**Homogenizer support stand: product brief**

**Who needs it and why**
- Research and food-testing laboratories homogenise samples with a hand-held drive. Holding it for minutes tires the arm, and the probe strikes the glass.
- They need a bench stand that holds the drive upright over a beaker or tube.

**What it holds**
- Drive with a plain round collar, 51 mm in diameter and 20 mm tall.
- 0.7 kg with its probe; centre of mass 100 mm above the collar.
- No bare metal may touch the collar.

**Use**
- Collar height: anywhere from 60 to 300 mm above the bench.
- Fore-and-aft adjustment: at least 100 mm, over a 105 mm beaker.
- Beakers up to 105 mm and racks up to 150 mm wide slide in from the front.
- All daily settings by gloved hand, no tool, 1 N·m at most.
- Each locked position holds 100 N along its travel.
- The drive doesn't slip when the total downward load is 15 N.
- Stands on a 10° slope in any direction with the drive set straight ahead.

**Size and mass**
- At most 250 mm wide, 500 mm deep and 400 mm high without the drive, at any setting straight ahead.
- At most 1.5 kg.

**Environment**
- 5 to 40 °C; wiped with water and 70% ethanol. Not sterilised.

**Must fit**
- Laboratories own 12 mm rods with M10 feet, and clamps for them. Both must be usable with the stand.

**Supply**
- 1,500 a year.
- Ships in pieces; the customer assembles it with one hand tool.
- Works cost: €45 at most.
- Maker: a small machine shop for laboratory metalware. Dedicated tooling is limited to €2,000, and nobody can be spared for straightening or hand fitting.

# The design

## What the loads ask for

The drive weighs 7 N, and a hand resting on it brings the total to 15 N. The load hangs well forward of any upright, so bending and tipping matter more than weight. A 105 mm beaker must also fit under the drive, which sets the nearest useful reach.

## Choosing the layout

| Choice | Taken | Alternative | Why it loses |
|---|---|---|---|
| Base | H of three aluminium bars | One 240 × 360 mm aluminium plate | To stay within 1.5 kg it can be only about 4 mm thick, too thin for a full M10 foot |
| Base material | Aluminium | The same H in steel | Base grows from 0.76 to 2.20 kg; stand reaches 2.8 kg |
| Height and reach | Plain rods in a cross block | Rack and pinion | A toothed rod no longer serves as a plain 12 mm rod, and the teeth cost money |
| Locks | Screw tip on the rod | Split, clamped bores | No marks, but a saw cut and a cross hole for each bore; the €45 aim decides |
| Grip | One springy split ring | Two hinged halves | A second piece and a pin, for a closing travel of about 1 mm |

The cost aim and the tooling limit also rule out a cast base: it needs a pattern and still has to be faced and tapped.

## A base that surrounds the load

The legs leave 212 mm clear between them. They reach 235 mm ahead of the post's axis. The ring's centre can go from 73 to 184 mm ahead with the arm filling its bore, so the load stays inside the footprint. A 105 mm beaker clears the cross plate from 25 + 52.5 = 78 mm outward.

With the ring at the top, stand and drive together weigh 2.1 kg, with their centre about 227 mm up and 112 mm inside the left edge. They tip sideways at atan(112/227) = 26°, and only at larger angles to the front or rear.

The base is 240 mm wide and its legs run 125 mm behind the post, because the arm can be swung round. With a 200 mm arm and only 65 mm of leg behind the post, 15 N at 235 mm would tip the stand rearward with 15 N × (235 − 65) mm = 2.6 N·m, against 0.9 N·m from base and post. The arm is therefore 150 mm long.

Each leg is 14 mm square. An 11 mm counterbore then leaves 1.5 mm above and below; a 12 mm bar would leave 0.5 mm. Two screws a side, 30 mm apart, stop the leg from pivoting.

## Rods that stay tight

Both rods are 12 mm stainless. The post has the M10 foot. It is 13.5 mm long in a 14 mm plate, so it ends 0.5 mm above the bench.

At full reach the post's foot sees 15 N × 184 mm = 2.8 N·m, or 3.0 N·m with the weight of arm and ring. Tightening to 6 N·m gives 6/(0.2 × 0.010) = 3,000 N. The 12 mm shoulder, seated round a 10 mm hole, stays shut up to 3,000 × (6² + 5²)/(4 × 6) = 7.6 N·m.

The arm ends in M8 × 1. Its hole must stop short of the ring's clamping stud, and the fine pitch puts more threads into that short length. Both rods have a socket for the leg screws' 5 mm key: the post's in its foot, reached from under the plate, and the arm's in its rear end.

The post's top is tapped for an M6 socket screw, which holds an 18 mm washer as a stop. Without it the block could be lifted off the post with the drive in the ring. The screw needs only 2 N·m, a third of the post's torque, so taking it out doesn't unscrew the post.

## Locks that bite before the hub lands

The block has two 12.2 mm bores, 23 mm apart. The 0.2 mm of play sits in the bores because the rods are ground stock. Each end of the block is 12.5 mm from its rod's axis. A 10 mm stud touches the rod with its hub 3.5 mm clear of the block, so the tip always bears first.

At 1 N·m the tip presses with 1/(0.2 × 0.006) = 833 N. With friction of 0.15 at tip and far wall, it holds 250 N along the rod. In rotation it slips at 250 N × 6 mm = 1.5 N·m, a quarter of the rods' tightening torque. A sideways knock therefore turns the block before it unscrews the post.

## A ring that bends without yielding

The lined bore is 51.3 mm open, so the 51 mm collar drops in. The knob pushes a thin lug towards a thick one, which holds the arm and the stud's thread.

The slit is 5 mm wide at the hoop. Closing it takes about 4.5 mm off the bore's circumference, or 1.4 mm off the diameter, down to 49.9 mm. Each lug face is relieved by 3°. With parallel faces the tips would meet first, and the bore would stop near 50.3 mm.

The hoop is 4.3 mm thick. Closing it takes about 120 N at the hub's near edge, 62 mm from the far side of the hoop: 120 × 62/46 mm³ = 162 MPa, or about 170 MPa with curvature. A 6.5 mm hoop would reach about 250 MPa, where 6061-T6 may yield. Once the lugs touch, more torque no longer bends the hoop.

Dense felt, 1.5 mm thick, lines the bore and stands 3 mm above the ring. If it ended inside the bore, a collar lowered off centre would land on the ring's bare top. At 17 mm the felt is still shorter than the 20 mm collar. A moulded rubber sleeve would need its own mould.

## Pieces from bar, plate and strip

| Piece | Material | Process | What it asks of the shape |
|---|---|---|---|
| Cross plate | Aluminium 6061-T6, anodised | Milled from flat bar, drilled, tapped | End holes drilled 3 mm past the thread |
| Legs, left and right | The same | Milled from square bar, drilled | Blunt 6 mm toe under a 20° bevel |
| Post, arm | Stainless steel 304 | Turned from ground bar, socket broached; post's top tapped | Thread relief at the shoulder; 1.5 mm for chips under the socket |
| Cross block | Aluminium 6061-T6, anodised | Milled, drilled in a jig, tumbled | Chamfered bore mouths |
| Split ring | The same | Milled from plate; the slit's bridge is sawn last | Round inside corners; hoop stays closed while cut |
| Liner | Felt | Cut on a steel-rule die | Plain strip of stock thickness |

Bought: four stainless M6 × 20 socket screws, one M6 × 12 with an 18 mm washer, and three 32 mm star knobs in glass-filled nylon with zinc-plated studs, two of 10 mm and one of 20 mm.

## Putting it together

1. The works glues the liner into the ring.
2. Screw both legs to the plate on a flat surface.
3. Screw in the post and tighten it from below.
4. Slide the block on and fit its height knob. Screw the washer onto the post's top.
5. Screw the arm into the ring, tighten it from its rear end and start the ring knob. A grooved arm comes with its ring on.
6. Slide the arm into the block and fit the reach knob.

## Check against the brief

The model that follows lacks the sprung pad, the arm's groove with its guide screw and a cover on the lugs' tops, all asked for below; they hold up its release.

| Target | Verdict |
|---|---|
| Collar height 60–300 mm | Met: 30–338 mm with the bore fully on the post |
| Adjustment 100 mm over a 105 mm beaker | Met: 78–184 mm, so 106 mm |
| Beaker 105 mm, rack 150 mm | Met: 212 mm clear |
| Drive held upright | Missed while a lock knob is loose: the block can drop, and the arm can roll |
| No metal on the collar | Met in the grip, open while the drive is lowered: the bare bore is 1.7 mm away when open, and felt lies between. A collar lowered level but off centre lands on the felt, 3 mm above the metal. One that leans 10° reaches metal only if it overhangs the felt by 3/tan 10° = 17 mm, which can happen over the lugs alone; their tops must be covered before release |
| Hand torque 1 N·m at most | To be tested with gloves; three knobs make the daily settings without a tool, and gripping is estimated at 0.2 N·m |
| 100 N per locked position | To be tested; 250 N calculated at 1 N·m |
| No slip at 15 N | To be tested; felt squeezed 0.1 mm a side is estimated to hold 18 N |
| 10° slope | Met for tipping: about 26° at the worst edge. Sliding is to be tested, as the legs have no rubber feet |
| 250 × 500 × 400 mm | Met: 240 × 361 × 358 mm at the worst settings |
| 1.5 kg | Met as drawn: base bars 757 g, rods 433 g, block and ring 118 g, the rest about 80 g; 1.39 kg. To be weighed with the pad, the guide screw and the lugs' cover, for which 0.11 kg is left |
| Wiping, 5–40 °C | Met for the metals and knobs; the felt and its adhesive are to be tested with ethanol. Bleach attacks the metals |
| 12 mm rods and clamps | Met: 12 mm post; the plate's M10 thread takes feet up to 14 mm long |
| One hand tool | Met: 5 mm key |
| €45, 1,500 a year | Not costed, and the shop's hours for that number have to be worked out; served by bar stock, screw-tip locks and bought knobs |
| €2,000 tooling | Not costed; served by simple drill jigs, a fixture for the arm's groove and one felt die |
| No hand fitting | Met as drawn: play in the bores, screwed joints; only the liner is glued. Open for the grooved arm, until a milling fixture is shown to bring its ring level |

Trade-offs I accept, except where a change is named:

- The stud tips mark the rods. The play and the chamfered mouths let the marks pass.
- One knob frees both height and swivel, and the block can drop unless held. The block needs a sprung pad that drags on the post with over 15 + 3 = 18 N, for the load and the moving parts. The spring, and a pad that keeps this drag when wet and worn, have to be worked out. It gets harder to move, and as base and post weigh only 11 N, the other hand must hold the base down while the block is raised.
- The other frees both reach and roll, and a drive in the ring topples sideways unless held. The arm needs a groove, closed where it still fills its bore, for a guide screw in the block. The groove's depth and its milling fixture have to be worked out. The works must mill it with the ring tightened on and held level, and lock that thread with adhesive, as a knock can no longer turn the arm in its bore.
- The arm can be pulled out of its bore until it has that closed groove and its guide screw.
- A laboratory's own rod, used as the post, has no tapped top for the washer, so the block can be lifted off it. This stays open until a stop that clamps on a plain rod is chosen.
- With the drive 126 mm ahead, the block cocks: 7 × 126/23 = 38 N on each end of its bore. It drags when moved loaded.
- At full height and reach the rods sag about 0.4 mm under the drive. Play can add up to 2.9 mm if the locks are tightened before the drive goes in.
- The short arm leaves only 6 mm more adjustment than asked. With it swung sideways at full reach, 15 N at 185 mm from the post tips with 15 N × (185 − 120) mm = 1.0 N·m, against 11 N × 120 mm = 1.3 N·m from base and post; this is to be tested.
- The ring suits one collar size; a 46 mm collar would not be gripped. A drive should be measured before release.
- The felt can't be autoclaved.

design.py (build123d, millimetres) builds the pieces and their assembly, and ends with product, the parts list, where each made piece names the folder of its shop programs. Its other words: bodies: what moves as one, the first standing still; joins: how the copies of a body hold; joints: a tree, each at 0 in the pose drawn; after: joints that move first; holds_by: the pair that keeps a setting, or hand, or load; stops: copies that meet at the end of a range; followers: pushed along until they touch; order: each copy with the way it comes from, and how far; show: about six seconds of the product at work; comes_out: pulls right out; limbs: a latch, tab or flap that bends as part of its piece; carries: the load of its use; yearly: how many are made in a year; spec: the ratings, loads, sizes and flows of such a product.

FILE: design.py
"""Homogenizer support stand: H base, post, cross block, arm and a felt-lined split ring."""

from math import acos, atan, degrees, radians, tan

from build123d import *


# Threads
m6, m6_core, m6_clear, m6_pitch = 6, 5, 6.6, 1
stud_thread = dict(d=m6, pitch=m6_pitch)

# Base
base_h = 14
plate_l, plate_w = 212, 50
leg_l, leg_w, leg_rear = 360, 14, 125  # leg_rear: from the post to the rear end
toe_h, toe_angle = 6, 20
toe_l = (base_h - toe_h) / tan(radians(toe_angle))
screw_pitch, cbore_d, cbore_depth = 30, 11, 6.5
screw_l, screw_tap, screw_drill = 20, 15, 18

# Post and arm: laboratory rod 12, the post with the standard M10 foot
rod_d, rod_chamfer = 12, 1
post_l, arm_l = 350, 150
post_end = dict(d=10, pitch=1.5, length=13.5, neck_d=7.7, neck_l=2.3, tip=1)
post_top = base_h + post_l - post_end["length"]
stop_l, stop_tap, stop_drill = 12, 13, 16  # the screw in the post's top, whose washer keeps the block on
washer_d, washer_bore, washer_t = 18, 6.4, 1.6
arm_end = dict(d=8, pitch=1, length=10.5, neck_d=6.5, neck_l=1.5, tip=0.7)  # fine pitch, for more thread in the short lug
key_af, key_depth, key_pilot, key_drill, key_mouth = 5.1, 6, 5.2, 7.5, 6.2

# Cross block, for two 12 mm rods
block_l, block_w, block_h = 48, 28, 24
bore_pitch = 23
bore_d = 12.2  # the play goes in the bore, as the rods are ground stock, and lets the studs' marks pass
edge = 0.5  # chamfer on block and ring, and lead-in at their bores

# Split ring; its lined bore closes from 51.3 to 49.9, and the felt holds 18 N from a squeeze of 0.1 a side
drive_d, drive_play = 51, 0.3  # the drive where it is gripped, and its play in the open ring
liner_t, liner_h = 1.5, 17  # dense wool felt, set back from the lower mouth and glued to the whole bore above
liner_rim = 3  # it stands above the ring, so that a collar lowered off centre lands on felt
adhesive = 0.05
liner_r = (drive_d + drive_play) / 2 + liner_t
ring_d, ring_bore, ring_h = 63, 2 * (liner_r + adhesive), 15
lug_w, lug_end, lug_r = 25, 59, 4.5
slit_x, slit_w = 4, 5
# The lugs' faces are relieved instead of parallel, so that the slit shuts at the hoop, whose stress stops there at 170 MPa
flare_y, flare = 33, 3
arm_x, clamp_y = -6, 40
arm_core, arm_tap, arm_drill, clamp_clear = 7, 13, 14.5, 7
liner_start, liner_stop = (degrees(acos((slit_x + side * slit_w / 2) / liner_r)) for side in (-1, 1))  # its ends lie at the slit
liner_arc = 360 - liner_start + liner_stop

# Star knob DIN 6336 size 32, bought with its M6 stud
knob_d, knob_h, dome_h, crown_r = 32, 20, 3, 2
hub_d, hub_h = 14, 11
lobes, lobe_r, flute_r, flute_depth = 7, 2.5, 8, 2.5
draft = 2
rim, recess, boss_d = 2, 3, 17  # hollow under the crown, round a boss for the stud's head
stud_in, lock_stud, ring_stud = 10, 10, 20  # shank in the knob, and the two lengths that stand out of it

# Setting
arm_z, ring_y = 222.5, -126
knob_turn = 15
ring_x = -bore_pitch - arm_x
hub_x = rod_d / 2 + lock_stud  # the stud's tip presses on the rod while the hub stands clear of the block

UP = (Align.CENTER, Align.CENTER, Align.MIN)
DOWN = (Align.CENTER, Align.CENTER, Align.MAX)


def slit_half(y):
    """Half the slit's width between the lugs."""
    return slit_w / 2 + (y - flare_y) * tan(radians(flare))


def make_plate():
    with BuildPart() as plate:
        Box(plate_l, plate_w, base_h, align=UP)
        Hole(post_end["d"] / 2)
        for side in (1, -1):
            with Locations(Plane((side * plate_l / 2, 0, base_h / 2), (0, 1, 0), (side, 0, 0))):
                with GridLocations(screw_pitch, 0, 2, 1):
                    CounterBoreHole(m6_core / 2, m6 / 2, screw_tap, screw_drill)
    return plate.part


def make_leg(side):
    """side: -1 for the left leg, 1 for the right; the counterbores face outward."""
    toe = leg_rear - leg_l
    with BuildPart() as leg:
        with BuildSketch(Plane.YZ):
            Polygon((toe, 0), (leg_rear, 0), (leg_rear, base_h), (toe + toe_l, base_h), (toe, toe_h), align=None)
        extrude(amount=leg_w / 2, both=True)
        with Locations(Plane((side * leg_w / 2, 0, base_h / 2), (0, 1, 0), (side, 0, 0))):
            with GridLocations(screw_pitch, 0, 2, 1):
                CounterBoreHole(m6_clear / 2, cbore_d / 2, cbore_depth)
    return leg.part


def make_left_leg():
    return make_leg(-1)


def make_right_leg():
    return make_leg(1)


def make_rod(total, end, keyed):
    """A rod that stands on its shoulder, with the threaded end below; keyed: -1 for a socket in that end, 1 in the other."""
    with BuildPart() as rod:
        Cylinder(rod_d / 2, total - end["length"], align=UP)
        Cylinder(end["neck_d"] / 2, end["neck_l"], align=DOWN)
        with Locations((0, 0, -end["neck_l"])):
            Cylinder(end["d"] / 2, end["length"] - end["neck_l"], align=DOWN)
        chamfer(rod.edges().sort_by(Axis.Z)[0], end["tip"])
        chamfer(rod.edges().sort_by(Axis.Z)[-1], rod_chamfer)
        mouth = Plane((0, 0, total * (keyed > 0) - end["length"]), (1, 0, 0), (0, 0, keyed))
        with Locations(mouth):
            CounterSinkHole(key_pilot / 2, key_mouth / 2, key_drill, 90)
        with BuildSketch(mouth):
            RegularPolygon(key_af / 2, 6, major_radius=False)
        extrude(amount=-key_depth, mode=Mode.SUBTRACT)
    return rod.part


def make_post():
    with BuildPart() as post:
        add(make_rod(post_l, post_end, -1))
        with Locations((0, 0, post_l - post_end["length"])):
            CounterBoreHole(m6_core / 2, m6 / 2, stop_tap, stop_drill)
    return post.part


def make_arm():
    return make_rod(arm_l, arm_end, 1)


def make_block():
    with BuildPart() as block:
        Box(block_l, block_w, block_h)
        chamfer(block.edges().filter_by(Axis.Z), edge)
        chamfer(block.faces().filter_by(Plane.XY).edges(), edge)
        with Locations((bore_pitch / 2, 0, 0), Location((-bore_pitch / 2, 0, 0), (90, 0, 0))):
            Hole(bore_d / 2)
        chamfer(block.edges().filter_by(GeomType.CIRCLE), edge)
        for side in (1, -1):
            with Locations(Plane((side * block_l / 2, 0, 0), z_dir=(side, 0, 0))):
                Hole(m6 / 2, (block_l - bore_pitch) / 2)
    return block.part


def make_ring():
    """The thick lug takes the arm and the stud's thread; the knob pushes the thin one across the slit."""
    with BuildPart() as ring:
        with BuildSketch() as outline:
            Circle(ring_d / 2)
            Rectangle(lug_w, lug_end, align=(Align.CENTER, Align.MIN))
            fillet(outline.vertices().filter_by_position(Axis.Y, ring_bore / 2, ring_d / 2), lug_r)
            Circle(ring_bore / 2, mode=Mode.SUBTRACT)
        extrude(amount=ring_h / 2, both=True)
        chamfer(ring.faces().filter_by(Plane.XY).edges(), edge)
        with Locations(Plane((arm_x, lug_end, 0), z_dir=(0, 1, 0))):
            CounterBoreHole(arm_core / 2, arm_end["d"] / 2, arm_tap, arm_drill)
        with Locations(Plane((lug_w / 2, clamp_y, 0), z_dir=(1, 0, 0))):
            CounterBoreHole(m6 / 2, clamp_clear / 2, lug_w / 2 - slit_x)
        with BuildSketch(Location((slit_x, 0, 0))):
            Polygon((0, 0), (slit_w / 2, 0), (slit_w / 2, flare_y), (slit_half(lug_end), lug_end), (0, lug_end), align=None)
            mirror(about=Plane.YZ)
        extrude(amount=ring_h, both=True, mode=Mode.SUBTRACT)
    return ring.part


def make_liner():
    with BuildPart() as liner:
        with BuildSketch(Plane.XZ.rotated((0, 0, liner_start))):
            with Locations((liner_r - liner_t / 2, (ring_h - liner_h) / 2 + liner_rim)):
                Rectangle(liner_t, liner_h)
        revolve(revolution_arc=liner_arc)
    return liner.part


def make_stud(length):
    """The knob's own stud, from the hub's face; its hexagon keys it in the knob."""
    with BuildPart() as stud:
        with BuildSketch(Plane.XY.offset(stud_in)):
            RegularPolygon(5, 6, major_radius=False)
        extrude(amount=4)
        with Locations((0, 0, stud_in)):
            Cylinder(m6 / 2, stud_in + length, align=DOWN)
        chamfer(stud.edges().sort_by(Axis.Z)[0], 0.6)
    return stud.part


def make_stop_washer():
    """ISO 7093 M6, wider than the block's bore."""
    with BuildPart() as washer:
        Cylinder(washer_d / 2, washer_t, align=UP)
        Hole(washer_bore / 2)
    return washer.part


def make_leg_screw(length=screw_l):
    """ISO 4762 M6, for a 5 mm key."""
    with BuildPart() as screw:
        Cylinder(5, 6, align=UP)
        Cylinder(m6 / 2, length, align=DOWN)
        rims = screw.edges().filter_by(GeomType.CIRCLE).sort_by(Axis.Z)
        chamfer([rims[0], rims[-1]], 0.6)
        with BuildSketch(Plane.XY.offset(6)):
            RegularPolygon(2.5, 6, major_radius=False)
        extrude(amount=-3.3, mode=Mode.SUBTRACT)
    return screw.part


def make_knob():
    dome_r = (knob_d**2 / 4 + dome_h**2) / (2 * dome_h)
    underside = Plane.XY.offset(hub_h)
    with BuildPart() as knob:
        with BuildSketch(underside) as star:
            Circle(knob_d / 2)
            with PolarLocations(knob_d / 2 - flute_depth + flute_r, lobes):
                Circle(flute_r, mode=Mode.SUBTRACT)
            fillet(star.vertices(), lobe_r)
        extrude(amount=knob_h - hub_h + 1, taper=draft)
        with Locations(Location((0, 0, knob_h - dome_r), (0, 90, 0))):
            Sphere(dome_r, mode=Mode.INTERSECT)
        fillet(knob.faces().filter_by(GeomType.SPHERE).edges(), crown_r)
        with BuildSketch(underside):
            add(star.sketch_local)
            offset(amount=-rim)
        extrude(amount=recess, taper=draft, mode=Mode.SUBTRACT)
        with BuildSketch(underside.offset(recess)):
            Circle(boss_d / 2)
        extrude(amount=-recess, taper=draft)
        with BuildSketch(underside):
            Circle(hub_d / 2)
        extrude(amount=-hub_h, taper=draft)
        add(make_stud(lock_stud), mode=Mode.SUBTRACT)
    return knob.part


if __name__ == "__main__":
    screw, knob, stud = make_leg_screw(), make_knob(), make_stud(lock_stud)
    leg_x, screw_x = (plate_l + leg_w) / 2, plate_l / 2 + leg_w - cbore_depth
    ring_at = Location((ring_x, ring_y, arm_z))
    height_knob = Location((hub_x, 0, arm_z), (0, 90, 0))
    reach_knob = Location((-bore_pitch - hub_x, 0, arm_z), (0, -90, 180 - knob_turn))
    ring_knob = ring_at * Location((lug_w / 2, clamp_y, 0), (0, 90, knob_turn))
    assembly = Compound(children=[
        Location((0, 0, 0)) * make_plate(),  # Plate-1
        Location((-leg_x, 0, 0)) * make_left_leg(),  # Left leg-1
        Location((leg_x, 0, 0)) * make_right_leg(),  # Right leg-1
        *[Location((s * screw_x, k * screw_pitch / 2, base_h / 2), (0, s * 90, 0)) * screw for s in (-1, 1) for k in (-1, 1)],  # Leg screw
        Location((0, 0, base_h)) * make_post(),  # Post-1
        Location((0, 0, post_top)) * make_stop_washer(),  # Stop washer-1
        Location((0, 0, post_top + washer_t)) * make_leg_screw(stop_l),  # Stop screw-1
        Location((-bore_pitch / 2, 0, arm_z)) * make_block(),  # Block-1
        ring_at * Location((arm_x, lug_end, 0), (-90, 0, 0)) * make_arm(),  # Arm-1
        ring_at * make_ring(),  # Ring-1
        ring_at * make_liner(),  # Liner-1
        *[at * knob for at in (height_knob, reach_knob)],  # Knob
        *[at * stud for at in (height_knob, reach_knob)],  # Lock stud
        ring_knob * knob,  # Ring knob-1
        ring_knob * make_stud(ring_stud),  # Ring stud-1
    ])

# Travels from the setting
lowest = base_h + knob_d / 2 - arm_z  # the height knob lands on the plate
highest = post_top - block_h / 2 - arm_z  # the block meets the stop washer
shoulder_y = ring_y + lug_end
arm_in = -block_w / 2 - shoulder_y  # the lug meets the block
arm_out = -block_w / 2 - shoulder_y - arm_l + arm_end["length"]  # the arm leaves the block
loose = -180  # a lock knob half a turn back
snug, tight = 400, 1080  # the ring knob where the felt meets the drive, and where it is squeezed by a sixth
lock_out = -360 * (block_l - bore_pitch - rod_d) / 2 / m6_pitch  # the stud leaves the block
ring_out = -360 * (ring_stud - lug_w / 2 + slit_x - slit_half(clamp_y)) / m6_pitch
hoop_r = (ring_d + ring_bore) / 4
jaw_shut = 2 * degrees(atan(slit_w / 2 / (flare_y + hoop_r)))  # the lugs touch
ring_shut = 360 * radians(jaw_shut) * (clamp_y - hub_d / 2 + hoop_r) / m6_pitch
height_at, reach_at = [hub_x + hub_h, 0, arm_z], [-bore_pitch - hub_x - hub_h, 0, arm_z]
grip_at = [ring_x + lug_w / 2 + hub_h, ring_y + clamp_y, arm_z]
# The hoop bends all round; here its half with the thin lug swings about the point opposite the slit
free_half = {"box": [[slit_x, -ring_d, -ring_h], [ring_d, ring_d, ring_h]],
             "at": [ring_x + slit_x, ring_y - hoop_r, arm_z], "axis": [0, 0, 1], "range": [0, jaw_shut]}


def thread(male, end, start, stop):
    return {"male": male, "d": end["d"], "pitch": end["pitch"], "from": start, "to": stop}


def star_knob(knob, stud, length):
    """Knob and stud are the two parts of one bought unit."""
    unit = f"star knob DIN 6336 size {knob_d} with stud M6 x {length}"
    return {
        knob: {"bought": unit, "material": "PA6-GF30", "finish": "black plastic"},
        stud: {"bought": unit, "material": "cold-heading steel C10C", "finish": "zinc steel",
               "threads": [thread(True, stud_thread, [0, 0, 0], [0, 0, -length])]},
    }


def lock_acts(name, knob, at, pair, *moves):
    """Loosen a lock knob, make the moves, tighten it again; torques in N mm."""
    turn = {"joint": f"{name}_lock", "grip": knob, "at": at, "hold": "Block-1", "by": [pair], "source": "worked"}
    return [
        {"act": f"loosen {name} knob", "from": 0, "to": loose, "curve": [[0, 800], [-15, 250], [-40, 10], [loose, 10]], **turn},
        *moves,
        {"act": f"tighten {name} knob", "from": loose, "to": 0, "curve": [[loose, 10], [-40, 10], [-15, 300], [0, 1000]], **turn},
    ]


# The hand pinches the lug and carries the ring level, so the arm rubs only on the floor of its bore
slide_arm = {"joint": "reach.slide", "grip": "Ring-1", "at": [ring_x, shoulder_y - 5, arm_z], "hold": "Block-1",
             "by": [["Arm-1", "Block-1"]], "source": "worked"}
slide_block = {"joint": "height.slide", "grip": "Block-1", "at": [0, -block_w / 2, arm_z], "hold": "Plate-1",
               "by": [["Block-1", "Post-1"], "weight of the drive, which cocks the block on the post"], "source": "worked"}
turn_grip = {"joint": "grip", "grip": "Ring knob-1", "at": grip_at, "hold": "Ring-1",
             "by": ["jaw", ["Ring knob-1", "Ring-1"], "felt squeezed on the drive"], "source": "worked"}
carry_drive = {"mate": "homogenizer drive", "hold": "Ring-1", "by": ["weight of the drive"], "source": "worked"}

ALUMINIUM = {"material": "aluminium 6061-T6", "finish": "anodised aluminium"}
STAINLESS = {"material": "stainless steel 304", "finish": "stainless steel"}

product = {
    "name": "Homogenizer support stand with ring clamp",
    "yearly": 1500,
    "pieces": {
        "Plate": {"folder": "plate", **ALUMINIUM, "threads": [thread(False, post_end, [0, 0, base_h], [0, 0, 0])]},
        "Left leg": {"folder": "left_leg", **ALUMINIUM},
        "Right leg": {"folder": "right_leg", **ALUMINIUM},
        "Post": {"folder": "post", **STAINLESS, "threads": [thread(True, post_end, [0, 0, -post_end["neck_l"]], [0, 0, -post_end["length"]])]},
        "Block": {"folder": "block", **ALUMINIUM},
        "Arm": {"folder": "arm", **STAINLESS, "threads": [thread(True, arm_end, [0, 0, -arm_end["neck_l"]], [0, 0, -arm_end["length"]])]},
        "Ring": {"folder": "ring", **ALUMINIUM, "threads": [
            thread(False, arm_end, [arm_x, lug_end, 0], [arm_x, lug_end - arm_tap, 0]),
            thread(False, stud_thread, [slit_x - slit_half(clamp_y), clamp_y, 0], [-lug_w / 2, clamp_y, 0])]},
        "Liner": {"folder": "liner", "material": "felt", "finish": "black felt"},
        "Leg screw": {"bought": f"ISO4762 M6x{screw_l}", **STAINLESS},
        "Stop screw": {"bought": f"ISO4762 M6x{stop_l}", **STAINLESS},
        "Stop washer": {"bought": "ISO7093 M6", **STAINLESS},
        **star_knob("Knob", "Lock stud", lock_stud),
        **star_knob("Ring knob", "Ring stud", ring_stud),
    },
    "bodies": {
        "base": ["Plate-1", "Left leg-1", "Right leg-1", "Post-1", "Stop washer-1"],
        "block": ["Block-1"],
        "arm": ["Arm-1", "Ring-1", "Liner-1"],
        "height knob": ["Knob-1", "Lock stud-1"],
        "reach knob": ["Knob-2", "Lock stud-2"],
        "ring knob": ["Ring knob-1", "Ring stud-1"],
    },
    "joins": [["Liner-1", "Ring-1", "glue"]],
    "joints": [
        {"name": "height", "type": "turn-slide", "on": "base", "moves": "block", "at": [0, 0, arm_z], "axis": [0, 0, 1],
         "range": [lowest, highest], "after": {"height_lock": loose}, "holds_by": ["Lock stud-1", "Post-1"]},
        {"name": "reach", "type": "turn-slide", "on": "block", "moves": "arm", "at": [-bore_pitch, 0, arm_z], "axis": [0, 1, 0],
         "range": [arm_out, arm_in], "comes_out": True, "after": {"reach_lock": loose}, "holds_by": ["Lock stud-2", "Arm-1"]},
        # At 0 a stud touches its rod, drawn centred; some 40 degrees more press the rod on the bore's far wall
        {"name": "height_lock", "type": "screw", "on": "block", "moves": "height knob", "at": height_at, "axis": [-1, 0, 0],
         "pitch": m6_pitch, "range": [lock_out, 0], "comes_out": True},
        {"name": "reach_lock", "type": "screw", "on": "block", "moves": "reach knob", "at": reach_at, "axis": [1, 0, 0],
         "pitch": m6_pitch, "range": [lock_out, 0], "comes_out": True},
        {"name": "grip", "type": "screw", "on": "arm", "moves": "ring knob", "at": grip_at, "axis": [-1, 0, 0],
         "pitch": m6_pitch, "range": [ring_out, ring_shut], "comes_out": True},
    ],
    "limbs": [{"name": "jaw", "of": "Ring-1", **free_half}, {"name": "lining", "of": "Liner-1", **free_half}],
    "followers": [
        {"joint": "jaw", "between": ["jaw", "Ring knob-1"], "toward": -1},
        {"joint": "lining", "between": ["lining", "jaw"], "toward": -1},  # the felt is glued to the jaw and bends with it
    ],
    "stops": [
        {"joint": "height.slide", "at": lowest, "between": ["Knob-1", "Plate-1"]},
        {"joint": "height.slide", "at": highest, "between": ["Block-1", "Stop washer-1"]},
        {"joint": "reach.slide", "at": arm_in, "between": ["Ring-1", "Block-1"]},
        {"joint": "height_lock", "at": 0, "between": ["Lock stud-1", "Post-1"]},
        {"joint": "reach_lock", "at": 0, "between": ["Lock stud-2", "Arm-1"]},
        {"joint": "jaw", "at": jaw_shut, "between": ["jaw", "Ring-1"]},
    ],
    "order": [
        {"put": ["Plate-1"]},
        {"put": ["Left leg-1"], "from": [-1, 0, 0], "travel": 20},
        {"put": ["Leg screw-1", "Leg screw-2"], "from": [-1, 0, 0], "travel": 30},
        {"put": ["Right leg-1"], "from": [1, 0, 0], "travel": 20},
        {"put": ["Leg screw-3", "Leg screw-4"], "from": [1, 0, 0], "travel": 30},
        {"put": ["Post-1"], "from": [0, 0, 1], "travel": 20},
        {"put": ["Block-1"], "from": [0, 0, 1], "travel": 150},
        {"put": ["Knob-1", "Lock stud-1"], "from": [1, 0, 0], "travel": 20},
        {"put": ["Stop washer-1"], "from": [0, 0, 1], "travel": 20},
        {"put": ["Stop screw-1"], "from": [0, 0, 1], "travel": 30},
        {"group": "clamp", "steps": [
            {"put": ["Ring-1"]},
            {"put": ["Liner-1"], "from": [0, 0, 1], "travel": 20},  # curled smaller, put in and pressed outward
            {"put": ["Arm-1"], "from": [0, 1, 0], "travel": 20},
            {"put": ["Ring knob-1", "Ring stud-1"], "from": [1, 0, 0], "travel": 40},
        ]},
        {"put": ["@clamp"], "from": [0, -1, 0], "travel": 150},
        {"put": ["Knob-2", "Lock stud-2"], "from": [-1, 0, 0], "travel": 20},
    ],
    "carries": [{"on": ["Ring-1"], "newtons": 7}],  # the 0.6 kg drive and its probe, which hang in the ring by the felt
    "show": [
        {"move": {"reach_lock": loose}, "seconds": 0.5},
        {"move": {"reach.slide": -35}, "seconds": 0.8},
        {"move": {"reach_lock": 0}, "seconds": 0.5},
        {"move": {"grip": tight}, "seconds": 1},
        {"move": {"height_lock": loose}, "seconds": 0.5},
        {"move": {"height.slide": 90}, "seconds": 1},
        {"move": {"height.slide": -90}, "seconds": 1.5},
        {"move": {"height_lock": 0}, "seconds": 0.5},
    ],
    "spec": {
        "size": [plate_l + 2 * leg_w, leg_l, post_top + washer_t + m6],  # the stop screw's head is as high as its thread is wide
        "grams": 1390,
        "mates": [["Post-1", "rod 12"]],
        "wetted": [],
        "meets": ["water", "ethanol"],  # when wiped; no piece touches the sample
        "range_c": [5, 40],
        "loads": [
            {"on": "Ring-1", "newtons": 18, "way": [0, 0, -1], "at": [ring_x, ring_y, arm_z]},
            {"joint": "height_lock", "newton_metres": 1.5},
            {"joint": "reach_lock", "newton_metres": 1.5},
            {"joint": "grip", "newton_metres": 0.6},
        ],
        "acts": [
            *lock_acts("reach", "Knob-2", reach_at, ["Lock stud-2", "Arm-1"],
                       {"act": "slide the arm out", "from": 0, "to": -50, "curve": [[0, 0.5], [-2, 0.4], [-30, 0.3], [-50, 0.2]], **slide_arm},
                       {"act": "slide the arm back", "from": -50, "to": 0, "curve": [[-50, 0.3], [-48, 0.2], [-30, 0.3], [0, 0.4]], **slide_arm}),
            {"act": "lower the drive into the ring", "curve": [[0, -7], [115, -7]], **carry_drive},
            {"act": "tighten ring knob", "from": 0, "to": tight, "curve": [[0, 10], [snug, 45], [tight, 210]], **turn_grip},
            *lock_acts("height", "Knob-1", height_at, ["Lock stud-1", "Post-1"],
                       {"act": "raise the block", "from": 0, "to": 90, "curve": [[0, 30], [2, 26], [90, 26]], **slide_block},
                       {"act": "lower the block", "from": 90, "to": 0, "curve": [[90, 26], [88, 22], [0, 22]], **slide_block}),
            {"act": "loosen ring knob", "from": tight, "to": 0, "curve": [[tight, 170], [snug, 35], [0, 10]], **turn_grip},
            {"act": "lift the drive out", "curve": [[0, 7], [115, 7]], **carry_drive},
        ],
    },
}
